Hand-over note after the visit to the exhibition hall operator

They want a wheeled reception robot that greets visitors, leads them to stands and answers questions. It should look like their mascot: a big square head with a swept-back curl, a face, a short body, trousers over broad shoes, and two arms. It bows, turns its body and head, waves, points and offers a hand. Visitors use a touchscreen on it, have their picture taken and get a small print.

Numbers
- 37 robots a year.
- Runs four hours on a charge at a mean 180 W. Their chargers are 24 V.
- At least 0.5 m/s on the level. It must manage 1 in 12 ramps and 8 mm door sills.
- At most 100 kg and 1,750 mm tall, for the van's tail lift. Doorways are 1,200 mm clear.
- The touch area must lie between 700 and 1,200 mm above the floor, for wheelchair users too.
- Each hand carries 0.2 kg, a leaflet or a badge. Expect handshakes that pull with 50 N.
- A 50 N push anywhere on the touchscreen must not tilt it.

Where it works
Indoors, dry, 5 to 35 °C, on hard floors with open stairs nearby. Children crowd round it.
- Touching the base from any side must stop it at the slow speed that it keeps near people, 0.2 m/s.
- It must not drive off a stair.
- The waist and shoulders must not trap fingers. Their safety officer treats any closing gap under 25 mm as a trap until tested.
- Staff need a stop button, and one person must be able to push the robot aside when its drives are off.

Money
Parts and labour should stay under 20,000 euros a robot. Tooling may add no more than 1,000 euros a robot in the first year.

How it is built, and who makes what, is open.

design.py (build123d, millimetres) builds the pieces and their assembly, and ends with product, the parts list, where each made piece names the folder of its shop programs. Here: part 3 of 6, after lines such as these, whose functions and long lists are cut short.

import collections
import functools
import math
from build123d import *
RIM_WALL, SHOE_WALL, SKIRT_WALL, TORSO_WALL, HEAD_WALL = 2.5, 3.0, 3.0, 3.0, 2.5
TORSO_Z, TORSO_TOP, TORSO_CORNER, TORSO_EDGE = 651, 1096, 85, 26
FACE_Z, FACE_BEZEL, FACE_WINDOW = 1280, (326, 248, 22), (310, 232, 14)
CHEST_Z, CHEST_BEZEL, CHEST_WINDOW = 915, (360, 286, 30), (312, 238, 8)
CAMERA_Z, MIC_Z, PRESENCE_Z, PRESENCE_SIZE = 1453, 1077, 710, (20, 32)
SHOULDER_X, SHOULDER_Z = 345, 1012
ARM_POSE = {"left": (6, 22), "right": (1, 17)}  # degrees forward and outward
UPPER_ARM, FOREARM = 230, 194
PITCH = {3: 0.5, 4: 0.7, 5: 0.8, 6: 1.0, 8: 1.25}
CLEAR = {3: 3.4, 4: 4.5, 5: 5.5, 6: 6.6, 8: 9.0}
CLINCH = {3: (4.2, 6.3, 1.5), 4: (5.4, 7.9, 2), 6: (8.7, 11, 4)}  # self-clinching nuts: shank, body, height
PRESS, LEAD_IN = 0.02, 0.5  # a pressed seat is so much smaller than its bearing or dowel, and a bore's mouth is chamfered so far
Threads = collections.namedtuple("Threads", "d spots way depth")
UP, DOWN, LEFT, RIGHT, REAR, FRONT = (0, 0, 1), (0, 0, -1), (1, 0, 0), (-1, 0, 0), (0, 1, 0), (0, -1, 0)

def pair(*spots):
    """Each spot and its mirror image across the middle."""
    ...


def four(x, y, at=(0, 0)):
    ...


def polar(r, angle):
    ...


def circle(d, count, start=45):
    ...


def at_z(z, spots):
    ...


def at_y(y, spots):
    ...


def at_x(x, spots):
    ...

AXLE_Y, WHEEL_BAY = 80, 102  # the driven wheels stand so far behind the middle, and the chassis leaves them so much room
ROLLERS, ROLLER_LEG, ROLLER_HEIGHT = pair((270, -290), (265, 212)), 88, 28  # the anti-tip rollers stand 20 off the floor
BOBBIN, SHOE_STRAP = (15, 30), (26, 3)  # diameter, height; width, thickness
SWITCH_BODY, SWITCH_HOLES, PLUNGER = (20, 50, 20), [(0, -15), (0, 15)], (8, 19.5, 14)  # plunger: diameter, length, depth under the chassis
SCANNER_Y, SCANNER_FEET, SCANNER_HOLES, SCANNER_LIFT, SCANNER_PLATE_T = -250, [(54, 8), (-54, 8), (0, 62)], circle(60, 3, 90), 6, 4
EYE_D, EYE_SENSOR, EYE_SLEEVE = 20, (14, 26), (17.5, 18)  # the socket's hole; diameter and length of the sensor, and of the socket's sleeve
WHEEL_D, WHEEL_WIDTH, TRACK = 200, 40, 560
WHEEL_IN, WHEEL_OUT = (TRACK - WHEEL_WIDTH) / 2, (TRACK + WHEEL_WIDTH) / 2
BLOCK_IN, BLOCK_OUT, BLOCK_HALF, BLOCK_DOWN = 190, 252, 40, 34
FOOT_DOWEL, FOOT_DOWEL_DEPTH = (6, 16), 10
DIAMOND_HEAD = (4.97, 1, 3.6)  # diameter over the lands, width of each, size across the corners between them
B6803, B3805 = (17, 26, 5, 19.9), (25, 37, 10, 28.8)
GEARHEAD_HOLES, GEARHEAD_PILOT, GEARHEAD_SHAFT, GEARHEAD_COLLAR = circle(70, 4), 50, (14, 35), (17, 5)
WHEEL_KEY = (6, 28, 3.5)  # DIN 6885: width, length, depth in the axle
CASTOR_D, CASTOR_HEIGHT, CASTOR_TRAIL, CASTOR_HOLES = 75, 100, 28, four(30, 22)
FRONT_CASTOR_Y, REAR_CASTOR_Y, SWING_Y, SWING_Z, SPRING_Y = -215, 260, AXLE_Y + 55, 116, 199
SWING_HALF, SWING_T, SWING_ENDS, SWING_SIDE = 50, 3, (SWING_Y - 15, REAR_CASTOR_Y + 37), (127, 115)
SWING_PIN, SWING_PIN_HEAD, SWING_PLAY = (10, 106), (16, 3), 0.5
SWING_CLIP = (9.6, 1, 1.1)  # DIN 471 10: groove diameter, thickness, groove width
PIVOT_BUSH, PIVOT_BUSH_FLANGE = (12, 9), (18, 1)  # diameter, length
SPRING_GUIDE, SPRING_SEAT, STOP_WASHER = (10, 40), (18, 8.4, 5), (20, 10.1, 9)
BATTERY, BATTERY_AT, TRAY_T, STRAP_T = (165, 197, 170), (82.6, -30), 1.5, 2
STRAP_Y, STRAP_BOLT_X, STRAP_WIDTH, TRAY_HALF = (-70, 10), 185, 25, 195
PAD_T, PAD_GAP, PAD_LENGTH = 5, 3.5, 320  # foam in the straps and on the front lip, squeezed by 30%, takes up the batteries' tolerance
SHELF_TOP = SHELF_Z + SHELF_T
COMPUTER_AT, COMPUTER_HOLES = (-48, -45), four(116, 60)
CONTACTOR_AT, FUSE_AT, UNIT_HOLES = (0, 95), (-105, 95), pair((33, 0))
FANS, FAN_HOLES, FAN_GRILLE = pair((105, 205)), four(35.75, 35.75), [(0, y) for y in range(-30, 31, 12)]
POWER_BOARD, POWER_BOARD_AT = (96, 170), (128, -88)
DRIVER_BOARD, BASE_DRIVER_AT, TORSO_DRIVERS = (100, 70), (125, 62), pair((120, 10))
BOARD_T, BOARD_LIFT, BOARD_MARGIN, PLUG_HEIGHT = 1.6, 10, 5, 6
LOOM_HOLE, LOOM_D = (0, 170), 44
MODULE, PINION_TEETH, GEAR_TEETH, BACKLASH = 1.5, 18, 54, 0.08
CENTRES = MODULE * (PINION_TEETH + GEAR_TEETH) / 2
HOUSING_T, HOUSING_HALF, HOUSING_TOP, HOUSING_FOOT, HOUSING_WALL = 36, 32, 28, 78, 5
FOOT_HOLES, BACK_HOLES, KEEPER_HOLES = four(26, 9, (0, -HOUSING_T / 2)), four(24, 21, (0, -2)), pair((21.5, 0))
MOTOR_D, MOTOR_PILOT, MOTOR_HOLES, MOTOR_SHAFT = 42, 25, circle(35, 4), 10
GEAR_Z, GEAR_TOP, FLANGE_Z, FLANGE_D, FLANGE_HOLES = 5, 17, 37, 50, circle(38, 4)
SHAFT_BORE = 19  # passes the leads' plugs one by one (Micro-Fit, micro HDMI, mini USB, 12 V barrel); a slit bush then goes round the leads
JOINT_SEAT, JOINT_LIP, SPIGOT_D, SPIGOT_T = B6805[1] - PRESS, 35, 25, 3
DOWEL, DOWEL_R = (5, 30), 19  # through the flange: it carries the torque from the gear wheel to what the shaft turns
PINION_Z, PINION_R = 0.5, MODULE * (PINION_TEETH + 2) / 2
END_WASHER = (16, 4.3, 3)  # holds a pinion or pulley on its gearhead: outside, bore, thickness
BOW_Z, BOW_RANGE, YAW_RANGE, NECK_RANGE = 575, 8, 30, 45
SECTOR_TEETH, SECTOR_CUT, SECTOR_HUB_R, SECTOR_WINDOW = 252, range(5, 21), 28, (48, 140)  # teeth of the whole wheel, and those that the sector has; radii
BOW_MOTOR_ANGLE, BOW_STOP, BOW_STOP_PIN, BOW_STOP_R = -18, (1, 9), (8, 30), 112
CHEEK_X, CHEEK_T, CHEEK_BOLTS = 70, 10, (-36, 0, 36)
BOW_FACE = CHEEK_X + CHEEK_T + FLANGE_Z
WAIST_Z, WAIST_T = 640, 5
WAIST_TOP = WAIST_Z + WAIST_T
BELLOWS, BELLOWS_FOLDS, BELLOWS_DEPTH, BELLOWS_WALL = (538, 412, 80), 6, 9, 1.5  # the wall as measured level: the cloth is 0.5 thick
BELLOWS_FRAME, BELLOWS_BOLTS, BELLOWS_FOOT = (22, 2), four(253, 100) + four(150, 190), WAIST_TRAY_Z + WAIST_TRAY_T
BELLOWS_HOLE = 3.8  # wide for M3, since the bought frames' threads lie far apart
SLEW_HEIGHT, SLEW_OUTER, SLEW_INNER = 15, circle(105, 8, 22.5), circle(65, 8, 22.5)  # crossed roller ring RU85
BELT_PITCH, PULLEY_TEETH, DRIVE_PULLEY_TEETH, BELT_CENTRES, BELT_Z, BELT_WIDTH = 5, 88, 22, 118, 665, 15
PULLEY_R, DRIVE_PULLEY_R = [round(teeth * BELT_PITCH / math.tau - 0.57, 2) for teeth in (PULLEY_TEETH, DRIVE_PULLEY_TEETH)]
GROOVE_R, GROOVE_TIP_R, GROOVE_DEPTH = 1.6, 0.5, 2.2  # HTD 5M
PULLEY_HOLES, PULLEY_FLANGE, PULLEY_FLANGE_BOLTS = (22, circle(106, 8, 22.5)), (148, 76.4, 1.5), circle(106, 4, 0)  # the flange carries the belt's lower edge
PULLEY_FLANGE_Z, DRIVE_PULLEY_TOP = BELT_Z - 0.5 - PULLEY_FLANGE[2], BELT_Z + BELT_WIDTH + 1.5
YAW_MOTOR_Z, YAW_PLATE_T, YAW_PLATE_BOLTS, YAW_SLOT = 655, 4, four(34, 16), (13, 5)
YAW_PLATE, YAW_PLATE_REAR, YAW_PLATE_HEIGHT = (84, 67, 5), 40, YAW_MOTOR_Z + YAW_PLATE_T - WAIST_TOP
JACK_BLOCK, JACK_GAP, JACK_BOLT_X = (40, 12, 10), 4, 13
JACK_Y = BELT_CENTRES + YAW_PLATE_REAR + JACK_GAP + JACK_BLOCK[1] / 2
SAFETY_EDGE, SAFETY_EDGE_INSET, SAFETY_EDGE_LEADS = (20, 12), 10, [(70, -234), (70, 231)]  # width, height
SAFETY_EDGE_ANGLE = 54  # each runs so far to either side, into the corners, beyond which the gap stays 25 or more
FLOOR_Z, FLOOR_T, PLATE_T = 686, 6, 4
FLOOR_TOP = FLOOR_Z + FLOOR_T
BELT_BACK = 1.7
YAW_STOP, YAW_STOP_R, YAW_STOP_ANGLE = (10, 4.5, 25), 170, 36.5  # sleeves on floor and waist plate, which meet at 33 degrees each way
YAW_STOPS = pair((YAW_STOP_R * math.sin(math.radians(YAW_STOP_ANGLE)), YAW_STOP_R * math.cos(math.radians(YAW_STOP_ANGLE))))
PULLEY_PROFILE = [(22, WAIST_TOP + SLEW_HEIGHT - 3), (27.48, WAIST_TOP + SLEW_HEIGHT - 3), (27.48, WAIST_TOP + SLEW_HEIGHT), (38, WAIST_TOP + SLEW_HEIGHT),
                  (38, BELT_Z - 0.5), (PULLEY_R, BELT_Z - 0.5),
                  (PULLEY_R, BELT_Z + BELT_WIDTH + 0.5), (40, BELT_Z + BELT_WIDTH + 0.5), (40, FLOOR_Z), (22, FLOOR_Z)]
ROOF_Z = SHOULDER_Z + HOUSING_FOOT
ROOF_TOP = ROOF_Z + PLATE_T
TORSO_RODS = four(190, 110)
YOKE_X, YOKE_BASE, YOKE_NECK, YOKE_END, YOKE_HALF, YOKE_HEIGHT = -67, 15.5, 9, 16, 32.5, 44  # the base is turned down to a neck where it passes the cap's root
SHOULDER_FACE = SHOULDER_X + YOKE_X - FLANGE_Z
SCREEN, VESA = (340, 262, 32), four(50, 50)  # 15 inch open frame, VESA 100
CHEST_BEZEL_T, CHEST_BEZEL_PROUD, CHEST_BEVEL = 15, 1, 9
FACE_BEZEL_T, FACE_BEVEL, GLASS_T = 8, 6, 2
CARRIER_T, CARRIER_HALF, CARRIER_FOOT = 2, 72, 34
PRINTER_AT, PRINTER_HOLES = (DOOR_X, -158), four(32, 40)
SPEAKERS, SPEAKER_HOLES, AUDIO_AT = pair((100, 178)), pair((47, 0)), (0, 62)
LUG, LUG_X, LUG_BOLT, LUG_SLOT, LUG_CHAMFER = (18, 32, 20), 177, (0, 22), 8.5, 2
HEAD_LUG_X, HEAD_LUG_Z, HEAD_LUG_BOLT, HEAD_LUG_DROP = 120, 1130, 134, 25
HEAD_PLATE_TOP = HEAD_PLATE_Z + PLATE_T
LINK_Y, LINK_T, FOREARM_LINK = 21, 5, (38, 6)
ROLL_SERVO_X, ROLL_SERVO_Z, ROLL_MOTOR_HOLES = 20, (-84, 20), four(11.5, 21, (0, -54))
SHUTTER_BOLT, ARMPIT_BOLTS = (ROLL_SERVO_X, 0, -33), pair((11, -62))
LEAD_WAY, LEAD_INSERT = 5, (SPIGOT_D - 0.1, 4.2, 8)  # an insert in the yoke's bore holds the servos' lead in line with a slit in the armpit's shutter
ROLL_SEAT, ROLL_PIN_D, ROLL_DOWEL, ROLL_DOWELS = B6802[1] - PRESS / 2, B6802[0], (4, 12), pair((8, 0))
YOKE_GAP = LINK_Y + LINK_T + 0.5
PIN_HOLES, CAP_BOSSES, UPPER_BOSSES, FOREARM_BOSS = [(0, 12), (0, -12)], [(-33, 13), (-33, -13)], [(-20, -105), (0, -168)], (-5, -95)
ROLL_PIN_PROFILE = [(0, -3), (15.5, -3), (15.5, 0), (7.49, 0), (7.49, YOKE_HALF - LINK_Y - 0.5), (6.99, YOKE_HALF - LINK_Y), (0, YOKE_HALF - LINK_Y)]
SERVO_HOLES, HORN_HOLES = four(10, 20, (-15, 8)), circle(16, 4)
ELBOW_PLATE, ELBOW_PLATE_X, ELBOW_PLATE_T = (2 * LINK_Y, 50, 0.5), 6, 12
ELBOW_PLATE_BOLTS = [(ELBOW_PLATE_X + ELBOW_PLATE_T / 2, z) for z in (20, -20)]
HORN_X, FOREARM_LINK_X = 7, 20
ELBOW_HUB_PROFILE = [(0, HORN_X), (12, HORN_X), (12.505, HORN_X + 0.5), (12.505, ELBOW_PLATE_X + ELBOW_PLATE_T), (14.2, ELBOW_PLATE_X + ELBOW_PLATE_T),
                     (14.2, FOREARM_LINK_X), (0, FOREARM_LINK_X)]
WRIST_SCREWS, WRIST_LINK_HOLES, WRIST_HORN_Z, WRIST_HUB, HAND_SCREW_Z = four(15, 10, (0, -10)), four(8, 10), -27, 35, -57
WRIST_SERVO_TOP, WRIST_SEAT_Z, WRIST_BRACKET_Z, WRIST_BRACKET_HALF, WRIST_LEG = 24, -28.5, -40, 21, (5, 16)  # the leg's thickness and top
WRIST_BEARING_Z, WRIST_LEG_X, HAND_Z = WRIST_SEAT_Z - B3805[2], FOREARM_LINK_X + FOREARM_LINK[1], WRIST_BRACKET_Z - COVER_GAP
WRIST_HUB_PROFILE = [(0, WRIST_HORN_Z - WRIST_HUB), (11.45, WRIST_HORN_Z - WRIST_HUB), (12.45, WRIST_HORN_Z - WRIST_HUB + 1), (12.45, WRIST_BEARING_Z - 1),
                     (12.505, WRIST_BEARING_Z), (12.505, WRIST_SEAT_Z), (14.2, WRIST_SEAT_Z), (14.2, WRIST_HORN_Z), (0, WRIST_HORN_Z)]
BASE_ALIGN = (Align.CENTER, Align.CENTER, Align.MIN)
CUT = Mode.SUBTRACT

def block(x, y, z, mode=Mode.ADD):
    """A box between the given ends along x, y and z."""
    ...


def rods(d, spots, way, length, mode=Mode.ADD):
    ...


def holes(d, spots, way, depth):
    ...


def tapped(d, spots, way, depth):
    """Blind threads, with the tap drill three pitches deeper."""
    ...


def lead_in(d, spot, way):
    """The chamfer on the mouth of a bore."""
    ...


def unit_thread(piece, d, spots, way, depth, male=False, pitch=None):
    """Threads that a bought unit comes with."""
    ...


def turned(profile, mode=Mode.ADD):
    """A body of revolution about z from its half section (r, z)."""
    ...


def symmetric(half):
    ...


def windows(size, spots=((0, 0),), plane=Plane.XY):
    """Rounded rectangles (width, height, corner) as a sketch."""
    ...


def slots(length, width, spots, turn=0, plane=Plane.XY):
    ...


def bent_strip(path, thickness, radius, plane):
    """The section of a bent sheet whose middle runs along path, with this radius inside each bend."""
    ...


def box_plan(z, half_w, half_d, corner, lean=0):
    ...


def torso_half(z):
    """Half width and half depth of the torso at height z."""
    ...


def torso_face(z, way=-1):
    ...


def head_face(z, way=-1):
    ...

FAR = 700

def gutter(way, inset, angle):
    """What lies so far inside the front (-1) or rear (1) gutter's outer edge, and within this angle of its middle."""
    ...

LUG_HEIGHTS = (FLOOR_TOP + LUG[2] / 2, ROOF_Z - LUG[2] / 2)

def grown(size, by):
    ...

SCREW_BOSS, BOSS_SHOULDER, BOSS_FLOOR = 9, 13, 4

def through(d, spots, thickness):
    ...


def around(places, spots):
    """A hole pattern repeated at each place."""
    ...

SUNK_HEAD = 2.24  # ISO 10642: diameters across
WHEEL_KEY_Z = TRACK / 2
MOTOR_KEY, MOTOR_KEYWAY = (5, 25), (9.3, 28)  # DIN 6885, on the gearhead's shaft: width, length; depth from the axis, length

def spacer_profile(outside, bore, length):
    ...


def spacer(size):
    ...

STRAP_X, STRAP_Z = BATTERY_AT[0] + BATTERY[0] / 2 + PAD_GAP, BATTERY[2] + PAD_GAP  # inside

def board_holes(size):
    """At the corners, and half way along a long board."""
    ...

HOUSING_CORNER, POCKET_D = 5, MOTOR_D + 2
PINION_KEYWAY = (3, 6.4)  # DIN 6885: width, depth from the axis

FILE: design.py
WAIST_CHEEK_BOLTS = pair(*[(CHEEK_X + CHEEK_T / 2, y) for y in CHEEK_BOLTS])
TENSION_BOLTS, JACK_BOLTS = around([(0, BELT_CENTRES)], YAW_PLATE_BOLTS), pair((JACK_BOLT_X, JACK_Y))
JACK_THREAD = Threads(4, [(0, YAW_PLATE_REAR, JACK_BLOCK[2] / 2)], FRONT, 13)
JACK_HOLE = (CLEAR[4], [(0, JACK_BLOCK[1] / 2, JACK_BLOCK[2] / 2)], FRONT, JACK_BLOCK[1])
JACK_BLOCK_THREADS = Threads(4, pair((JACK_BOLT_X, 0, 0)), UP, JACK_BLOCK[2] + 2 * PITCH[4])
PULLEY_FLANGE_THREADS = Threads(3, at_z(BELT_Z - 0.5, PULLEY_FLANGE_BOLTS), UP, 8)


def make_waist_plate():
    with BuildPart() as plate:
        extrude(windows(BELLOWS), WAIST_T)
        extrude(windows((90, 170, 25), pair((148, 0))), WAIST_T, mode=CUT)
        extrude(windows((170, 80, 25), [(0, -135)]), WAIST_T, mode=CUT)
        through(96, [(0, 0)], WAIST_T)
        through(MOTOR_D + 8, [(0, BELT_CENTRES)], WAIST_T)
        through(CLEAR[5], WAIST_CHEEK_BOLTS, WAIST_T)
        through(CLEAR[4], JACK_BOLTS, WAIST_T)
        through(BELLOWS_HOLE, BELLOWS_BOLTS, WAIST_T)
        through(5, SLEW_OUTER, WAIST_T)
        through(4, TENSION_BOLTS + YAW_STOPS, WAIST_T)
    return plate.part


def yaw_plate_outline():
    return windows(YAW_PLATE, [(0, YAW_PLATE_REAR - YAW_PLATE[1] / 2)])


def make_yaw_motor_plate():
    with BuildPart() as plate:
        extrude(yaw_plate_outline(), YAW_PLATE_HEIGHT)
        through(POCKET_D, [(0, 0)], YAW_PLATE_HEIGHT - YAW_PLATE_T)
        through(MOTOR_PILOT + 0.2, [(0, 0)], YAW_PLATE_HEIGHT)
        through(CLEAR[4], MOTOR_HOLES, YAW_PLATE_HEIGHT)
        extrude(slots(*YAW_SLOT, YAW_PLATE_BOLTS, 90), YAW_PLATE_HEIGHT, mode=CUT)
        tapped(*JACK_THREAD)
    return plate.part


def make_jack_block():
    with BuildPart() as jack:
        Box(*JACK_BLOCK, align=BASE_ALIGN)
        holes(*JACK_HOLE)
        holes(*JACK_BLOCK_THREADS)
    return jack.part


def groove_centres(radius):
    """For a groove on +x: the centre of its round bottom, and that of the rounded tip on its +y side."""
    bottom, tip = radius - GROOVE_DEPTH + GROOVE_R, radius - GROOVE_TIP_R
    angle = math.acos((bottom ** 2 + tip ** 2 - (GROOVE_R + GROOVE_TIP_R) ** 2) / (2 * bottom * tip))
    return Vector(bottom, 0), Vector(polar(tip, math.degrees(angle)))


def belt_grooves(radius, teeth):
    """What is cut from the rim of an HTD 5M pulley."""
    bottom, tip = groove_centres(radius)
    flank, land = bottom + (tip - bottom).normalized() * GROOVE_R, tip.normalized() * radius
    corner = tip + ((flank + land) / 2 - tip).normalized() * GROOVE_TIP_R
    flip = lambda point: Vector(point.X, -point.Y)
    arcs = [(flip(land), flip(corner), flip(flank)), (flip(flank), bottom - (GROOVE_R, 0), flank), (flank, corner, land),
            (land, Vector(polar(radius, 180 / teeth)), flip(land).rotate(Axis.Z, 360 / teeth))]
    with BuildSketch(Plane.XY.offset(BELT_Z - 0.5)) as grooves:
        Circle(radius + 1)
        add(Face(Wire([Edge.make_three_point_arc(*arc).rotate(Axis.Z, 360 * k / teeth) for k in range(teeth) for arc in arcs])), mode=CUT)
    return grooves.sketch


def make_waist_pulley():
    with BuildPart() as pulley:
        turned(PULLEY_PROFILE)
        extrude(belt_grooves(PULLEY_R, PULLEY_TEETH), BELT_WIDTH + 1, mode=CUT)
        holes(CLEAR[5], at_z(FLOOR_Z, SLEW_INNER), DOWN, FLOOR_Z - WAIST_TOP - SLEW_HEIGHT)
        holes(PULLEY_HOLES[0], at_z(FLOOR_Z, PULLEY_HOLES[1]), DOWN, FLOOR_Z - WAIST_TOP)
        tapped(*PULLEY_FLANGE_THREADS)
    return pulley.part


def make_pulley_flange():
    with BuildPart() as flange:
        turned(spacer_profile(*PULLEY_FLANGE))
        through(*PULLEY_HOLES, PULLEY_FLANGE[2])
        through(CLEAR[3], PULLEY_FLANGE_BOLTS, PULLEY_FLANGE[2])
    return flange.part


def lug_place(z, x, way):
    """A lug on the inside of the torso's front (-1) or back (1)."""
    face = torso_face(z, way)
    return Pos(0, face.origin.Y - way * TORSO_WALL, z) * Rot(0, 0, 90 + 90 * way) * Pos(x, 0, 0)


def lug_bolts(z):
    return [tuple((lug_place(z, x, way) * Pos(*LUG_BOLT)).position)[:2] for way in (-1, 1) for x in (LUG_X, -LUG_X)]


def carrier_y(face, back, z):
    """Where the middle of a screen carrier's web lies at height z."""
    web = face.offset(-back - CARRIER_T / 2)
    return web.origin.Y + (z - web.origin.Z) * -web.z_dir.Z / web.z_dir.Y


CHEST_SCREEN_FRONT, FACE_SCREEN_FRONT = CHEST_BEZEL_T - CHEST_BEZEL_PROUD + 1, FACE_BEZEL_T + GLASS_T + 1
CHEST_WEB = [(carrier_y(torso_face(CHEST_Z), CHEST_SCREEN_FRONT + SCREEN[2], z), z) for z in (FLOOR_TOP + CARRIER_T / 2, ROOF_Z - CARRIER_T / 2)]
FACE_WEB = [(carrier_y(head_face(FACE_Z), FACE_SCREEN_FRONT + SCREEN[2], z), z) for z in (HEAD_PLATE_TOP + CARRIER_T / 2, FACE_Z + 70)]
CHEST_CARRIER_PATH = [(CHEST_WEB[0][0] + CARRIER_FOOT, CHEST_WEB[0][1]), *CHEST_WEB, (CHEST_WEB[1][0] + CARRIER_FOOT, CHEST_WEB[1][1])]
FACE_CARRIER_PATH = [(FACE_WEB[0][0] + CARRIER_FOOT, FACE_WEB[0][1]), *FACE_WEB]
CARRIER_FLOOR_BOLTS = [(x, round(CHEST_WEB[0][0]) + 22) for x in (-28, 58)]
CARRIER_ROOF_BOLTS = pair((58, round(CHEST_WEB[1][0]) + 22))
CARRIER_HEAD_BOLTS = [(x, round(FACE_WEB[0][0]) + 22) for x in (-58, 0, 58)]
TORSO_STANDOFFS = around(TORSO_DRIVERS, board_holes(DRIVER_BOARD))
TORSO_UNIT_BOLTS = around(SPEAKERS, SPEAKER_HOLES) + around([AUDIO_AT], UNIT_HOLES)


def screen_carrier(path, face, back):
    extrude(bent_strip(path, CARRIER_T, CARRIER_T, Plane.YZ), CARRIER_HALF, both=True)
    web = face.offset(-back)
    holes(CLEAR[4], [web.from_local_coords(spot) for spot in VESA], -web.z_dir, CARRIER_T)
    extrude(windows((70, 70, 12), plane=web), -CARRIER_T, mode=CUT)


def make_chest_carrier():
    with BuildPart() as carrier:
        screen_carrier(CHEST_CARRIER_PATH, torso_face(CHEST_Z), CHEST_SCREEN_FRONT + SCREEN[2])
        block((-CARRIER_HALF, -42), (-FAR, 0), (FLOOR_TOP, FLOOR_TOP + 66), CUT)  # room for the printer
        holes(CLEAR[4], at_z(FLOOR_TOP, CARRIER_FLOOR_BOLTS), UP, CARRIER_T)
        holes(CLEAR[4], at_z(ROOF_Z, CARRIER_ROOF_BOLTS), DOWN, CARRIER_T)
    return carrier.part


def make_face_carrier():
    with BuildPart() as carrier:
        screen_carrier(FACE_CARRIER_PATH, head_face(FACE_Z), FACE_SCREEN_FRONT + SCREEN[2])
        holes(CLEAR[4], at_z(HEAD_PLATE_TOP, CARRIER_HEAD_BOLTS), UP, CARRIER_T)
    return carrier.part

def make_torso_floor():
    with BuildPart() as plate:
        extrude(windows((412, 428, 12)), FLOOR_T)
        extrude(windows((96, 76, 15), pair((118, 100))), FLOOR_T, mode=CUT)
        extrude(windows((76, 50, 15), [(-115, -66), (118, -170)]), FLOOR_T, mode=CUT)
        extrude(windows((70, 44, 12), [*TORSO_DRIVERS, (0, -105), (120, -85)]), FLOOR_T, mode=CUT)
        through(LOOM_D, [(0, 0)], FLOOR_T)
        through(10, TENSION_BOLTS, FLOOR_T)  # for the key that locks the yaw motor's plate
        through(CLEAR[6], TORSO_RODS, FLOOR_T)
        through(CLEAR[5], SLEW_INNER, FLOOR_T)
        through(CLEAR[3], around([PRINTER_AT], PRINTER_HOLES), FLOOR_T)
        through(4, lug_bolts(LUG_HEIGHTS[0]) + CARRIER_FLOOR_BOLTS + TORSO_UNIT_BOLTS + [(0, YAW_STOP_R)], FLOOR_T)
        through(3, TORSO_STANDOFFS, FLOOR_T)
    return plate.part


SHOULDER_FEET = pair(*[(SHOULDER_FACE + z, x) for x, z in FOOT_HOLES])
NECK_BOLTS = [(-x, -y) for x, y in BACK_HOLES]


def make_torso_roof():
    with BuildPart() as plate:
        extrude(Pos(0, 0, -ROOF_TOP) * Face(box_plan(ROOF_TOP, *(half - TORSO_WALL - 1 for half in torso_half(ROOF_TOP)), TORSO_CORNER - TORSO_WALL - 1)), PLATE_T, UP)
        extrude(windows((80, 130, 30), pair((112, 0))), PLATE_T, mode=CUT)  # the neck stands on a band 144 wide, held at both ends
        through(34, [(0, 0)], PLATE_T)
        through(POCKET_D, [(0, CENTRES)], PLATE_T)
        through(CLEAR[6], TORSO_RODS, PLATE_T)
        through(CLEAR[5], SHOULDER_FEET + NECK_BOLTS, PLATE_T)
        through(4, lug_bolts(LUG_HEIGHTS[1]) + CARRIER_ROOF_BOLTS, PLATE_T)
    return plate.part


def make_head_plate():
    with BuildPart() as plate:
        extrude(windows((2 * HEAD_LUG_X + 30, 292, 12)), PLATE_T)
        extrude(windows((70, 170, 20), pair((78, 0))), PLATE_T, mode=CUT)
        through(SPIGOT_D, [(0, 0)], PLATE_T)
        lead_in(SPIGOT_D, (0, 0, 0), UP)
        through(CLEAR[5], FLANGE_HOLES, PLATE_T)
        through(DOWEL[0], [(-DOWEL_R, 0)], PLATE_T)
        through(CLEAR[4], four(HEAD_LUG_X, HEAD_LUG_BOLT), PLATE_T)
        through(4, CARRIER_HEAD_BOLTS, PLATE_T)
    return plate.part


# ------------------------------------------------------------------ arm links
YOKE_FILLET, YOKE_COUNTERBORE, BOSS_HOLE = 7, 9.5, SCREW_BOSS + 0.3
PIN_THREADS = Threads(3, at_y(-YOKE_HALF, PIN_HOLES), REAR, YOKE_HALF - YOKE_GAP + 1)
ELBOW_PLATE_THREADS = [Threads(3, [(way * LINK_Y, z, ELBOW_PLATE_T / 2) for _, z in ELBOW_PLATE_BOLTS], (-way, 0, 0), 6) for way in (1, -1)]
WRIST_HUB_THREADS = [Threads(4, [(0, way * 12.5, HAND_SCREW_Z)], (0, -way, 0), 9) for way in (1, -1)]


def yoke_outline():
    half = [(YOKE_X + YOKE_BASE, YOKE_GAP), (YOKE_END - 1, YOKE_GAP), (YOKE_END, YOKE_GAP + 1), (YOKE_END, YOKE_HALF), (YOKE_X, YOKE_HALF)]
    with BuildSketch() as outline:
        Polygon(*half, *((x, -y) for x, y in half[::-1]), align=None)
        fillet(outline.vertices().group_by(Axis.X)[1], YOKE_FILLET)
    return outline.sketch


def make_yoke():
    with BuildPart() as yoke:
        extrude(yoke_outline(), YOKE_HEIGHT / 2, UP, both=True)
        with BuildSketch(Plane.YZ.offset(YOKE_X)):
            Circle(FLANGE_D)
            Circle(FLANGE_D / 2, mode=CUT)
        extrude(amount=YOKE_NECK, mode=CUT)
        holes(SPIGOT_D, [(YOKE_X, 0, 0)], LEFT, YOKE_BASE)
        lead_in(SPIGOT_D, (YOKE_X, 0, 0), LEFT)
        holes(CLEAR[5], at_x(YOKE_X, FLANGE_HOLES), LEFT, YOKE_BASE)
        holes(YOKE_COUNTERBORE, at_x(YOKE_X + CHEEK_T, FLANGE_HOLES), LEFT, YOKE_BASE - CHEEK_T)
        holes(DOWEL[0], [(YOKE_X, -DOWEL_R, 0)], LEFT, YOKE_BASE + 1)
        holes(ROLL_DOWEL[0] - PRESS, at_y(0, ROLL_DOWELS), REAR, YOKE_HALF)
        holes(CLEAR[3], at_y(0, HORN_HOLES), REAR, YOKE_HALF)
        holes(ROLL_PIN_D, [(0, 0, 0)], FRONT, YOKE_HALF)
        lead_in(ROLL_PIN_D, (0, -YOKE_HALF, 0), REAR)
        holes(BOSS_HOLE, at_y(-YOKE_HALF, CAP_BOSSES), REAR, 2 * YOKE_HALF)
        holes(*PIN_THREADS)
    return yoke.part


def make_roll_pin():
    with BuildPart() as pin:
        turned(ROLL_PIN_PROFILE)
        holes(CLEAR[3], at_z(0, PIN_HOLES), DOWN, 3)
    return pin.part


def make_upper_link():
    """One of the two side plates of an upper arm; its y runs up the arm."""
    end, elbow = -UPPER_ARM - 25, [(x, z - UPPER_ARM) for x, z in SERVO_HOLES + ELBOW_PLATE_BOLTS]
    with BuildPart() as link:
        with BuildSketch() as outline:
            Polygon((18, 18), (-18, 18), (-18, -74), (-30, -98), (-30, end), (16.5, end), (16.5, -110), (18, -90), align=None)
            fillet(outline.vertices().group_by(Axis.Y)[-1], 17.5)
            fillet(outline.vertices().group_by(Axis.Y)[0], 4)
            with Locations((-6, -135)):
                SlotOverall(34, 14, rotation=90, mode=CUT)
        extrude(amount=LINK_T, dir=UP)
        through(ROLL_SEAT, [(0, 0)], LINK_T)
        lead_in(ROLL_SEAT, (0, 0, 0), UP)
        through(BOSS_HOLE, UPPER_BOSSES, LINK_T)
        through(CLEAR[3], ROLL_MOTOR_HOLES + elbow, LINK_T)
    return link.part


def make_elbow_plate():
    """Carries the elbow's output bearing between the side plates; its x runs across them."""
    with BuildPart() as plate:
        extrude(windows(ELBOW_PLATE), ELBOW_PLATE_T)
        through(JOINT_LIP, [(0, 0)], ELBOW_PLATE_T)
        holes(JOINT_SEAT, [(0, 0, ELBOW_PLATE_T)], DOWN, B3805[2])
        lead_in(JOINT_SEAT, (0, 0, ELBOW_PLATE_T), DOWN)
        for threads in ELBOW_PLATE_THREADS:
            tapped(*threads)
    return plate.part


def make_elbow_hub():
    with BuildPart() as hub:
        turned(ELBOW_HUB_PROFILE)
        holes(CLEAR[3], at_z(HORN_X, HORN_HOLES), UP, FOREARM_LINK_X - HORN_X)
    return hub.part


def make_forearm_link():
    width, thickness = FOREARM_LINK
    with BuildPart() as link:
        extrude(windows((width, FOREARM + width, 12), [(0, -FOREARM / 2)]), thickness)
        extrude(slots(30, 10, [(0, -66)], 90), thickness, mode=CUT)  # for the wrist's cable
        through(CLEAR[3], HORN_HOLES + around([(0, -FOREARM)], WRIST_LINK_HOLES), thickness)
    return link.part


WRIST_LEG_HOLES = (CLEAR[3], at_x(WRIST_LEG_X + WRIST_LEG[0], WRIST_LINK_HOLES), RIGHT, WRIST_LEG[0])


def wrist_bracket_outline():
    """An angle, whose corners are cut to the inside of the wrist boss."""
    half, back, top = WRIST_BRACKET_HALF, WRIST_LEG_X + WRIST_LEG[0], WRIST_LEG[1]
    with BuildSketch(Plane.XZ) as outline:
        Polygon((-half, WRIST_SEAT_Z), (-half, WRIST_BEARING_Z), (1.5 - half, WRIST_BRACKET_Z), (half - 1.5, WRIST_BRACKET_Z), (back, -back), (back, top),
                (WRIST_LEG_X, top), (WRIST_LEG_X, WRIST_SEAT_Z), align=None)
        fillet(outline.vertices().sort_by_distance((WRIST_LEG_X, WRIST_SEAT_Z))[0], 6.5)
    return outline.sketch


def make_wrist_bracket():
    """Carries the hand's bearing under the wrist's servo, and is screwed to the forearm's link."""
    seat = (0, 0, WRIST_SEAT_Z)
    with BuildPart() as bracket:
        extrude(wrist_bracket_outline(), WRIST_BRACKET_HALF, both=True)
        holes(JOINT_LIP, [seat], DOWN, WRIST_SEAT_Z - WRIST_BRACKET_Z)
        holes(JOINT_SEAT, [seat], DOWN, B3805[2])
        lead_in(JOINT_SEAT, seat, DOWN)
        holes(*WRIST_LEG_HOLES)
    return bracket.part


def make_wrist_hub():
    with BuildPart() as hub:
        turned(WRIST_HUB_PROFILE)
        holes(CLEAR[3], at_z(WRIST_HORN_Z, HORN_HOLES), DOWN, WRIST_HUB)
        for threads in WRIST_HUB_THREADS:
            tapped(*threads)
    return hub.part


def board(size):
    with BuildPart() as pcb:
        extrude(windows((*size, 2)), BOARD_T)
        through(3.2, board_holes(size), BOARD_T)
    return pcb.part


def make_power_board():
    return board(POWER_BOARD)


def make_driver_board():
    return board(DRIVER_BOARD)


# ------------------------------------------------------------------ standard parts
CAP_HEAD = {3: 5.5, 4: 7, 5: 8.5, 6: 10, 8: 13}
KEY_SIZE = {3: 2.5, 4: 3, 5: 4, 6: 5, 8: 6}


def hexagon(across_flats, z, height, mode=Mode.ADD):
    with BuildSketch(Plane.XY.offset(z)) as section:
        RegularPolygon(across_flats / 2, 6, major_radius=False)
    extrude(section.sketch, height, mode=mode)


@functools.cache
def screw(name):
    """ISO4762, ISO7380, ISO10642 or TAPPING, by its name."""
    kind, size = name.split()
    d, length = map(float, size.lstrip("M").split("x"))
    with BuildPart() as part:
        if kind == "ISO4762":
            turned([(0, -length), (d / 2, -length), (d / 2, 0), (CAP_HEAD[d] / 2, 0), (CAP_HEAD[d] / 2, 0.9 * d), (0.45 * CAP_HEAD[d], d), (0, d)])
            hexagon(KEY_SIZE[d], d, -0.55 * d, CUT)
        elif kind == "ISO7380":
            head = 1.9 * d if d < 6 else 1.75 * d
            turned([(0, -length), (d / 2, -length), (d / 2, 0), (head / 2, 0), (head / 2, 0.08 * d), (0.45 * head, 0.22 * d), (0.2 * head, 0.55 * d), (0, 0.55 * d)])
            hexagon(0.62 * d, 0.55 * d, -0.35 * d, CUT)
        elif kind == "ISO10642":
            turned([(0, -length), (d / 2, -length), (d / 2, (1 - SUNK_HEAD) * d / 2), (SUNK_HEAD * d / 2, 0), (0, 0)])
            hexagon(0.6 * d, 0, -0.45 * d, CUT)
        else:
            turned([(0, -length), (0.1 * d, -length), (d / 2, 0.8 * d - length), (d / 2, 0), (0.95 * d, 0), (0.95 * d, 0.48 * d), (0.62 * d, 0.83 * d), (0, 0.83 * d)])
    return part.part


def ring(outside, bore, height):
    return spacer((outside, bore, height))


def inner_ring(bearing):
    return ring(bearing[3], bearing[0], bearing[2])


def outer_ring(bearing):
    return ring(bearing[1], bearing[3] + 0.4, bearing[2])


def make_end_washer():
    outside, bore, thickness = END_WASHER
    with BuildPart() as washer:
        Cylinder(outside / 2, thickness, align=BASE_ALIGN)
        with Locations((0, 0, thickness)):
            CounterSinkHole(bore / 2, SUNK_HEAD * 4 / 2, thickness, 90)
    return washer.part


def pin(d, length):
    with BuildPart() as part:
        Cylinder(d / 2, length, align=BASE_ALIGN)
    return part.part


def make_diamond_pin():
    """Its lands lie along y, square to the line to the round dowel."""
    (d, length), (head, land, across) = FOOT_DOWEL, DIAMOND_HEAD
    with BuildPart() as part:
        turned([(0, 0), (head / 2, 0), (head / 2, length - LEAD_IN), (head / 2 - LEAD_IN, length), (0, length)])
        with BuildSketch():
            Polygon(*symmetric([(land / 2, -head / 2), (across / 2, 0), (land / 2, head / 2)]), align=None)
        extrude(amount=length, mode=Mode.INTERSECT)
        Cylinder(d / 2, FOOT_DOWEL_DEPTH, align=BASE_ALIGN)
    return part.part


def clinch_nut(d):
    shank, body, height = CLINCH[d]
    with BuildPart() as part:
        turned([(d / 2, -0.9), (shank / 2, -0.9), (shank / 2, 0), (body / 2, 0), (body / 2, height), (d / 2, height)])
    return part.part


def make_shoulder_screw():
    d, length = SPRING_GUIDE
    with BuildPart() as part:
        turned([(0, -length), (d / 2, -length), (d / 2, 0), (8, 0), (8, 6.4), (7.4, 7), (0, 7)])
        hexagon(5, 7, -4, CUT)
        unit_thread("Spring guide", 8, [(0, 0, -length)], DOWN, 13, male=True)
    return part.part


def circlip(outside, groove, thickness):
    with BuildPart() as part:
        turned(spacer_profile(outside, groove, thickness))
        block((0, outside), (-1.5, 1.5), (0, thickness), CUT)
    return part.part


def make_pivot_pin():
    (d, length), (head, height), groove = SWING_PIN, SWING_PIN_HEAD, 2 * SWING_HALF + SWING_PLAY
    r = (d - 0.02) / 2
    with BuildPart() as part:
        turned([(0, -height), (head / 2, -height), (head / 2, 0), (r, 0), (r, length - 1), (r - 1, length), (0, length)])
        turned([(radius, groove + z) for radius, z in spacer_profile(head, SWING_CLIP[0], SWING_CLIP[2])], CUT)
    return part.part


def make_pivot_bush():
    (d, length), (flange, thickness), r = PIVOT_BUSH, PIVOT_BUSH_FLANGE, (SWING_PIN[0] + 0.04) / 2
    with BuildPart() as part:
        turned([(r, -length), (d / 2 - 0.3, -length), (d / 2, LEAD_IN - length), (d / 2, 0), (flange / 2, 0), (flange / 2, thickness), (r, thickness)])
    return part.part


def bush(hole, wall, length):
    """Lines a hole that cables pass, with play for the adhesive."""
    r = hole / 2
    with BuildPart() as part:
        turned([(r - wall, -length), (r - 0.5, -length), (r - 0.05, 1 - length), (r - 0.05, 0), (r + 1.5 * wall, 0), (r + 1.5 * wall, 1.5), (r - wall + 1, 1.5),
                (r - wall, 0.5)])
    return part.part


def make_cable_bush():
    with BuildPart() as part:
        add(bush(SHAFT_BORE, 1, 10))
        block((0, SHAFT_BORE), (-0.25, 0.25), (-10, 2), CUT)
    return part.part


def make_lead_insert():
    with BuildPart() as part:
        turned(spacer_profile(*LEAD_INSERT))
        block((0, SPIGOT_D), (-0.1, 0.1), (0, LEAD_INSERT[2]), CUT)
    return part.part


def make_strap_pad():
    path = symmetric([(STRAP_X - PAD_T / 2, STRAP_Z / 2), (STRAP_X - PAD_T / 2, STRAP_Z - PAD_T / 2)])
    with BuildPart() as pad:
        extrude(bent_strip(path, PAD_T, 0.5, Plane.XZ), STRAP_WIDTH / 2, both=True)
    return pad.part


def make_tray_pad():
    with BuildPart() as pad:
        Box(PAD_LENGTH, PAD_T, STRAP_WIDTH, align=(Align.CENTER, Align.MIN, Align.MAX))
    return pad.part


def make_slot_nut():
    with BuildPart() as part:
        block((-7.8, 7.8), (-8, 8), (-4.4, -2.2))
        block((-3.9, 3.9), (-8, 8), (-6.5, -0.6))
        unit_thread("Slot nut", 5, [(0, 0, -0.6)], DOWN, 5.9)
    return part.part


def make_standoff():
    with BuildPart() as part:
        hexagon(5.5, 0, BOARD_LIFT)
        unit_thread("Standoff", 3, [(0, 0, 0)], DOWN, 5, male=True)
        unit_thread("Standoff", 3, [(0, 0, BOARD_LIFT)], DOWN, 6)
    return part.part


def make_panel_nut():
    with BuildPart() as part:
        hexagon(27, 0, 5)
        unit_thread("Panel nut", 22, [(0, 0, 0)], UP, 5, pitch=1)
    return part.part


def make_wheel_key():
    with BuildPart() as part:
        extrude(slots(WHEEL_KEY[1], WHEEL_KEY[0], [(0, WHEEL_KEY_Z)], 90, Plane.YZ.offset(10 - WHEEL_KEY[2])), WHEEL_KEY[0])
    return part.part


def make_wheel_motor():
    with BuildPart() as motor:
        extrude(windows((62, 62, 4), plane=Plane.XY.offset(BLOCK_IN)), -8)
        turned([(0, 12), (22, 12), (22, 30), (28, 30), (28, 58), (28.5, 58), (28.5, 120), (30, 120), (30, BLOCK_IN), (GEARHEAD_PILOT / 2, BLOCK_IN),
                (GEARHEAD_PILOT / 2, BLOCK_IN + 3), (0, BLOCK_IN + 3)])
        holes(GEARHEAD_COLLAR[0] + 0.1, [(0, 0, BLOCK_IN + 3)], DOWN, 23)
        holes(CLEAR[5], at_z(BLOCK_IN, GEARHEAD_HOLES), DOWN, 8)
    return motor.part


def make_wheel_motor_shaft():
    with BuildPart() as shaft:
        rods(GEARHEAD_COLLAR[0], [(0, 0, BLOCK_IN - 19.9)], UP, 19.9 + GEARHEAD_COLLAR[1])
        rods(GEARHEAD_SHAFT[0] - 0.02, [(0, 0, BLOCK_IN)], UP, GEARHEAD_SHAFT[1])
        extrude(slots(MOTOR_KEY[1], MOTOR_KEY[0] - 0.02, [(0, BLOCK_IN + (GEARHEAD_COLLAR[1] + GEARHEAD_SHAFT[1]) / 2)], 90, Plane.YZ), 9)
    return shaft.part


TYRE = 14


def make_wheel():
    rim = WHEEL_D / 2 - TYRE
    with BuildPart() as wheel:
        turned([(10, WHEEL_IN), (24, WHEEL_IN), (26, TRACK / 2 - 4), (rim - 7, TRACK / 2 - 4), (rim - 5, WHEEL_IN), (rim, WHEEL_IN), (rim, WHEEL_OUT),
                (rim - 5, WHEEL_OUT), (rim - 7, TRACK / 2 + 4), (26, TRACK / 2 + 4), (24, WHEEL_OUT), (10, WHEEL_OUT)])
        holes(40, at_z(WHEEL_IN, circle(106, 6, 30)), UP, WHEEL_WIDTH)
        block((0, 12.8), (-WHEEL_KEY[0] / 2, WHEEL_KEY[0] / 2), (WHEEL_IN, WHEEL_OUT), CUT)
    return wheel.part


def make_tyre():
    with BuildPart() as tyre:
        turned([(WHEEL_D / 2 - TYRE, WHEEL_IN), (WHEEL_D / 2, WHEEL_IN), (WHEEL_D / 2, WHEEL_OUT), (WHEEL_D / 2 - TYRE, WHEEL_OUT)])
        fillet(tyre.edges().filter_by(GeomType.CIRCLE).group_by(SortBy.RADIUS)[-1], 6)
    return tyre.part


def make_castor_plate():
    with BuildPart() as plate:
        extrude(windows((80, 62, 6), plane=Plane.XY.offset(CASTOR_HEIGHT)), -3)
        rods(54, [(0, 0, CASTOR_HEIGHT - 3)], DOWN, 5)
        rods(12, [(0, 0, CASTOR_HEIGHT - 8)], DOWN, 8)
        rods(20, [(0, 0, CASTOR_HEIGHT - 16)], DOWN, 3)
        holes(CLEAR[6], at_z(CASTOR_HEIGHT, CASTOR_HOLES), DOWN, 3)
    return plate.part


def make_castor_fork():
    with BuildPart() as fork:
        with BuildSketch(Plane.YZ):
            Polygon((-18, 86), (CASTOR_TRAIL - 9, 30), (CASTOR_TRAIL + 9, 30), (CASTOR_TRAIL + 9, 45), (20, 86), align=None)
        extrude(amount=16, both=True)
        block((-13.5, 13.5), (-40, 60), (0, 90), CUT)
        rods(54, [(0, 0, CASTOR_HEIGHT - 8.05)], DOWN, 7.9)
        holes(12.1, [(0, 0, CASTOR_HEIGHT)], DOWN, 17)
        rods(8, [(-16, CASTOR_TRAIL, CASTOR_D / 2)], LEFT, 32)
    return fork.part


def make_castor_wheel():
    with BuildPart() as wheel:
        rods(CASTOR_D, [(-13.3, CASTOR_TRAIL, CASTOR_D / 2)], LEFT, 26.6)
        fillet(wheel.edges().filter_by(GeomType.CIRCLE), 6)
        holes(8.1, [(-14, CASTOR_TRAIL, CASTOR_D / 2)], LEFT, 28)
    return wheel.part


def make_ball_roller():
    with BuildPart() as roller:
        turned([(0, 0), (15, 0), (15, -17), (11, -21), (0, -21)])
        with Locations((0, 0, 9.5 - ROLLER_HEIGHT)):
            Sphere(9.5)
        unit_thread("Ball roller", 8, [(0, 0, 0)], UP, 12, male=True)
    return roller.part


def make_bobbin():
    with BuildPart() as bobbin:
        rods(BOBBIN[0], [(0, 0, 0)], UP, BOBBIN[1])
        unit_thread("Bobbin", 5, [(0, 0, BOBBIN[1])], UP, 8, male=True)
        unit_thread("Bobbin", 5, [(0, 0, 0)], UP, 7)
    return bobbin.part


def make_bumper_switch():
    with BuildPart() as switch:
        Box(*SWITCH_BODY, align=(Align.CENTER, Align.CENTER, Align.MAX))
        rods(PLUNGER[0], [(0, -SWITCH_BODY[1] / 2, -PLUNGER[2])], FRONT, PLUNGER[1])
        holes(CLEAR[4], at_z(0, SWITCH_HOLES), DOWN, SWITCH_BODY[2])
    return switch.part


def make_floor_sensor():
    with BuildPart() as sensor:
        unit_thread("Floor sensor", 12, [(0, 0, 0)], DOWN, 40, male=True, pitch=1)
        hexagon(17, 0, 4)
        rods(9, [(0, 0, 4)], UP, 12)
    return sensor.part


def plug_in_sensor(d, body, length):
    """A round nose that is bonded in the shell, just under its face."""
    with BuildPart() as sensor:
        rods(d - 0.2, [(0, 0, -0.6)], DOWN, 6)
        rods(body, [(0, 0, -6.6)], DOWN, length)
        holes(0.6 * d, [(0, 0, 0)], DOWN, 1.4)
    return sensor.part


def make_ultrasonic_sensor():
    with BuildPart() as sensor:
        rods(EYE_SENSOR[0], [(0, 0, 0)], DOWN, EYE_SENSOR[1])
        holes(0.7 * EYE_SENSOR[0], [(0, 0, 0)], DOWN, 0.6)
    return sensor.part


def make_presence_sensor():
    with BuildPart() as sensor:
        extrude(slots(PRESENCE_SIZE[1] - 0.2, PRESENCE_SIZE[0] - 0.2, [(0, 0)], 90), -16)
        fillet(sensor.faces().sort_by(Axis.Z)[-1].edges(), 1)
    return sensor.part


def make_led():
    with BuildPart() as led:
        turned([(0, 0), (2.9, 0), (2.9, 1), (2.5, 1), (2.5, 6.2), (1.8, 7.9), (0.15, 8.6), (0, 8.6)])
        block((-1.5, 1.5), (-0.25, 0.25), (-4, 0))
    return led.part


SCANNER_R, SCANNER_BODY = 46, 96


def make_scanner():
    with BuildPart() as scanner:
        turned([(0, 0), (SCANNER_R - 2, 0), (SCANNER_R, 2), (SCANNER_R, SCANNER_BODY - 4), (SCANNER_R - 3, SCANNER_BODY), (0, SCANNER_BODY)])
        block((-6, 6), (-SCANNER_R, 2 - SCANNER_R), (SCANNER_BODY - 24, SCANNER_BODY), CUT)
        holes(5, at_y(-SCANNER_R, four(10, 7, (0, 54))), REAR, 2.5)  # its pilot lamps
        unit_thread("Scanner", 4, at_z(0, SCANNER_HOLES), UP, 8)
    return scanner.part


def make_scanner_hood():
    """The dark window that the beam leaves by, and its tab in the body's front."""
    with BuildPart() as hood:
        turned([(r, SCANNER_BODY + z) for r, z in ((0, 0), (38, 0), (41, 32), (41, 38), (37, 41), (0, 41))])
        block((-6, 6), (0.5 - SCANNER_R, 2 - SCANNER_R), (SCANNER_BODY - 24, SCANNER_BODY))
        block((-6, 6), (0.5 - SCANNER_R, 0), (SCANNER_BODY, SCANNER_BODY + 2))
    return hood.part


TERMINALS = pair((55, 78))


def make_battery():
    with BuildPart() as battery:
        extrude(windows((*BATTERY[:2], 6)), BATTERY[2])
        fillet(battery.edges().filter_by(Plane.XY), 3)
        rods(16, at_z(BATTERY[2], TERMINALS), UP, 10)
    return battery.part


def flanged_box(size, flange, spots):
    """A boxed unit on a mounting flange."""
    with BuildPart() as unit:
        extrude(windows((*size[:2], 3)), size[2])
        extrude(windows((*flange, 3)), 2)
        through(CLEAR[4], spots, 2)
    return unit.part


def make_computer():
    with BuildPart() as computer:
        add(flanged_box((214, 170, 60), (244, 150), COMPUTER_HOLES))
        with Locations(*[(x, 0, 60) for x in range(-96, 97, 12)]):
            Box(7, 170, 20, mode=CUT)
    return computer.part


def make_fan():
    with BuildPart() as fan:
        extrude(windows((80, 80, 4)), 25)
        through(76, [(0, 0)], 25)
        rods(32, [(0, 0, 0)], UP, 22)
        with PolarLocations(27, 7):
            Box(24, 2, 20, rotation=(35, 0, 0), align=(Align.CENTER, Align.MIN, Align.MIN))
        through(CLEAR[4], FAN_HOLES, 25)
    return fan.part


def make_fan_guard():
    with BuildPart() as guard:
        extrude(windows((80, 80, 4)), 1)
        extrude(slots(54, 8, FAN_GRILLE), 1, mode=CUT)
        through(CLEAR[4], FAN_HOLES, 1)
    return guard.part


def panel_unit(piece, head, length):
    """A switch or socket for a 22 mm panel hole: its head in front of z = 0."""
    with BuildPart() as unit:
        turned([(0, 0), *head, (0, head[-1][1])])
        unit_thread(piece, 22, [(0, 0, 0)], DOWN, 14, male=True, pitch=1)
        rods(20, [(0, 0, -14)], DOWN, length)
    return unit.part


def gearmotor(piece, length):
    """A 42 mm planetary gearmotor, its face at z = 0."""
    with BuildPart() as motor:
        turned([(0, -length), (17, -length), (17, 16 - length), (20, 16 - length), (20, -62), (MOTOR_D / 2, -62), (MOTOR_D / 2, 0), (MOTOR_PILOT / 2, 0),
                (MOTOR_PILOT / 2, 3), (0, 3)])
        holes(12.1, [(0, 0, 3)], DOWN, 18)
        unit_thread(piece, 4, at_z(0, MOTOR_HOLES), DOWN, 9)
    return motor.part


def gearmotor_shaft(piece):
    shoulder, end = HOUSING_WALL + PINION_Z, HOUSING_WALL + GEAR_TOP
    with BuildPart() as shaft:
        rods(12, [(0, 0, -14.9)], UP, 14.9 + shoulder)
        rods(MOTOR_SHAFT - 0.02, [(0, 0, shoulder)], UP, end - shoulder)
        block((0, PINION_KEYWAY[1] - 0.2), (-1.49, 1.49), (shoulder + 1, end - 1))
        unit_thread(piece, 4, [(0, 0, end)], DOWN, 10)
    return shaft.part


def make_bellows():
    """With its frames it closes to 10 and opens to over 100; the bow asks for 14 to 71."""
    z0, z1, steps = BELLOWS_FOOT + BELLOWS_FRAME[1], WAIST_Z - BELLOWS_FRAME[1], 2 * BELLOWS_FOLDS
    with BuildPart() as bellows:
        for inset, mode in ((0, Mode.ADD), (BELLOWS_WALL, CUT)):
            folds = [windows(grown(BELLOWS, -BELLOWS_DEPTH * (k % 2) - inset), plane=Plane.XY.offset(z0 + (z1 - z0) * k / steps)) for k in range(steps + 1)]
            loft(folds, ruled=True, mode=mode)
    return bellows.part


def make_bellows_frame():
    width, thickness = BELLOWS_FRAME
    with BuildPart() as frame:
        extrude(windows(BELLOWS), thickness)
        extrude(windows(grown(BELLOWS, -width)), thickness, mode=CUT)
        unit_thread("Bellows frame", 3, at_z(0, BELLOWS_BOLTS), UP, thickness)
    return frame.part


def safety_edge(way):
    """Laid in the front (-1) or rear (1) gutter."""
    width, height = SAFETY_EDGE
    with BuildPart() as edge:
        extrude(gutter(way, 0, SAFETY_EDGE_ANGLE), height, UP)
        extrude(gutter(way, width, SAFETY_EDGE_ANGLE + 5), height, UP, mode=CUT)
    return edge.part


def make_slew_outer():
    with BuildPart() as race:
        turned([(42.6, 0.5), (48, 0.5), (48, 0), (60, 0), (60, SLEW_HEIGHT), (42.6, SLEW_HEIGHT), (42.6, 10), (45.1, 7.5), (42.6, 5)])
        through(CLEAR[5], SLEW_OUTER, SLEW_HEIGHT)
        holes(9.5, at_z(SLEW_HEIGHT, SLEW_OUTER), DOWN, 5)
    return race.part


def make_slew_inner():
    with BuildPart() as race:
        turned([(27.5, 0), (42.5, 0), (42.5, 5), (45, 7.5), (42.5, 10), (42.5, SLEW_HEIGHT), (27.5, SLEW_HEIGHT)])
        unit_thread("Slewing ring inner", 5, at_z(SLEW_HEIGHT, SLEW_INNER), DOWN, SLEW_HEIGHT)
    return race.part


def make_drive_pulley():
    z0, z1 = BELT_Z - 0.5, BELT_Z + BELT_WIDTH + 0.5
    foot, top, flange = YAW_MOTOR_Z + HOUSING_WALL + PINION_Z, DRIVE_PULLEY_TOP, 19.5
    with BuildPart() as pulley:
        turned([(5, z0), (DRIVE_PULLEY_R, z0), (DRIVE_PULLEY_R, z1), (5, z1)])
        extrude(belt_grooves(DRIVE_PULLEY_R, DRIVE_PULLEY_TEETH), BELT_WIDTH + 1, mode=CUT)
        turned([(5, foot), (9, foot), (9, z0 - 1), (flange, z0 - 1), (flange, z0), (5, z0)])
        turned([(5, z1), (flange, z1), (flange, top), (5, top)])
        block((0, PINION_KEYWAY[1]), (-1.5, 1.5), (foot, top), CUT)
    return pulley.part


def make_belt():
    def loop(out):
        big, small = PULLEY_R + out, DRIVE_PULLEY_R + out
        sin = (big - small) / BELT_CENTRES
        cos = math.sqrt(1 - sin * sin)
        a, b = (big * cos, big * sin), (small * cos, BELT_CENTRES + small * sin)
        return Face(Wire([Edge.make_line(a, b), Edge.make_three_point_arc(b, (0, BELT_CENTRES + small), (-b[0], b[1])), Edge.make_line((-b[0], b[1]), (-a[0], a[1])),
                          Edge.make_three_point_arc((-a[0], a[1]), (0, -big), a)]))

    with BuildPart() as belt:
        extrude(loop(BELT_BACK), BELT_WIDTH, UP)
        extrude(loop(0.02), BELT_WIDTH, UP, mode=CUT)
    return belt.part


def screen(piece):
    width, height, depth = SCREEN
    with BuildPart() as monitor:
        extrude(windows((width, height, 4)), -14)
        extrude(windows((260, 190, 6)), -depth)
        unit_thread(piece, 4, at_z(-depth, VESA), UP, 8)
    return monitor.part


def make_printer():
    with BuildPart() as printer:
        extrude(windows((82, 108, 3)), 54)
        block((-32, 32), (-54, -48), (32, 35), CUT)
        unit_thread("Printer", 3, at_z(0, PRINTER_HOLES), UP, 6)
    return printer.part


def make_speaker():
    with BuildPart() as speaker:
        add(flanged_box((80, 50, 60), (106, 30), SPEAKER_HOLES))
        holes(48, [(0, 25, 31)], FRONT, 3)
    return speaker.part


def make_roll_motor():
    with BuildPart() as servo:
        block((-ROLL_SERVO_X, ROLL_SERVO_X), (-LINK_Y, LINK_Y), ROLL_SERVO_Z)
        fillet(servo.edges().filter_by(Axis.Y).group_by(Axis.Z)[-1], 17)
        holes(22.1, [(0, YOKE_GAP, 0)], FRONT, 10)
        holes(21, [(0, -LINK_Y, 0)], REAR, 1)
        unit_thread("Roll motor", 3, [SHUTTER_BOLT], RIGHT, 7)
        unit_thread("Roll motor", 3, at_x(-ROLL_SERVO_X, ARMPIT_BOLTS), LEFT, 7)
        for way in (1, -1):
            unit_thread("Roll motor", 3, at_y(way * LINK_Y, ROLL_MOTOR_HOLES), (0, -way, 0), 6)
    return servo.part


def make_roll_motor_shaft():
    with BuildPart() as output:
        add(servo_horn("Roll motor shaft", YOKE_GAP))
        holes(ROLL_DOWEL[0], at_z(YOKE_GAP, ROLL_DOWELS), DOWN, 7)
    return output.part


def servo_horn(piece, face):
    """A servo's output about z, its face at that height."""
    with BuildPart() as output:
        rods(22, [(0, 0, face)], DOWN, 9.9)
        unit_thread(piece, 3, at_z(face, HORN_HOLES), DOWN, 8)
    return output.part


def make_elbow_servo():
    with BuildPart() as servo:
        block((-34, HORN_X - 3), (-LINK_Y, LINK_Y), (-20, 42))
        fillet(servo.edges().filter_by(Axis.X), 2)
        holes(22.1, [(HORN_X, 0, 0)], RIGHT, 10)
        for way in (1, -1):
            unit_thread("Elbow servo", 3, at_y(way * LINK_Y, SERVO_HOLES), (0, -way, 0), 6)
    return servo.part

def make_wrist_servo():
    with BuildPart() as servo:
        block((-FOREARM_LINK_X, FOREARM_LINK_X), (-20, 20), (WRIST_HORN_Z + 3, WRIST_SERVO_TOP))
        fillet(servo.edges().filter_by(Axis.Z), 1.5)
        holes(22.1, [(0, 0, WRIST_HORN_Z)], UP, 10)
        unit_thread("Wrist servo", 3, at_x(FOREARM_LINK_X, WRIST_LINK_HOLES), RIGHT, 6)
        for way in (1, -1):
            unit_thread("Wrist servo", 3, at_y(way * 20, WRIST_SCREWS), (0, -way, 0), 6)
    return servo.part


# ------------------------------------------------------------------ sites: where pieces go, and on which body
Site = collections.namedtuple("Site", "name body at")
SIDES = {"left": 1, "right": -1}


def frame(origin, x, z):
    return Plane(origin, x_dir=x, z_dir=z).location


def home(body, at=Pos()):
    return [Site(body, body, at)]


BASE, WAIST, TORSO, HEAD, SWING = map(home, ("base", "waist", "torso", "head", "swing arm"))
SHELF, FLOOR = home("base", Pos(0, 0, SHELF_TOP)), home("torso", Pos(0, 0, FLOOR_TOP))
DRIVE = [Site(side, "base", frame((0, AXLE_Y, WHEEL_D / 2), (0, s, 0), (s, 0, 0))) for side, s in SIDES.items()]
WHEEL = [site._replace(body=f"{site.name} wheel") for site in DRIVE]
CASTOR = [Site("front", "base", Pos(0, FRONT_CASTOR_Y)), Site("rear", "swing arm", Pos(0, REAR_CASTOR_Y))]
CASTOR_FORK, CASTOR_WHEEL = [[site._replace(body=f"{site.name} castor {part}") for site in CASTOR] for part in ("fork", "wheel")]

# Joint units: name, the body that carries it, the body that it moves, its place, and its angle as drawn
UNITS = [("waist bow", "base", "waist", frame((BOW_FACE, 0, BOW_Z), FRONT, RIGHT), 0),
         ("head turn", "torso", "head", Pos(0, 0, ROOF_TOP + HOUSING_T) * Rot(0, 0, 180), 0),
         *((f"{side} shoulder pitch", "torso", f"{side} shoulder", frame((s * SHOULDER_FACE, 0, SHOULDER_Z), (0, -s, 0), (s, 0, 0)), -s * ARM_POSE[side][0])
           for side, s in SIDES.items()),
         ("bow idler", "base", "waist", frame((-BOW_FACE, 0, BOW_Z), REAR, LEFT), 0)]
HOUSING = [Site(name, fixed, at) for name, fixed, _, at, _ in UNITS]
SHAFT = [Site(name, moving, at * Rot(0, 0, angle)) for name, _, moving, at, angle in UNITS]
MESHES = [(BOW_MOTOR_ANGLE, SECTOR_TEETH / PINION_TEETH), *[(-90, GEAR_TEETH / PINION_TEETH)] * 3]  # where each unit's pinion stands, and its ratio
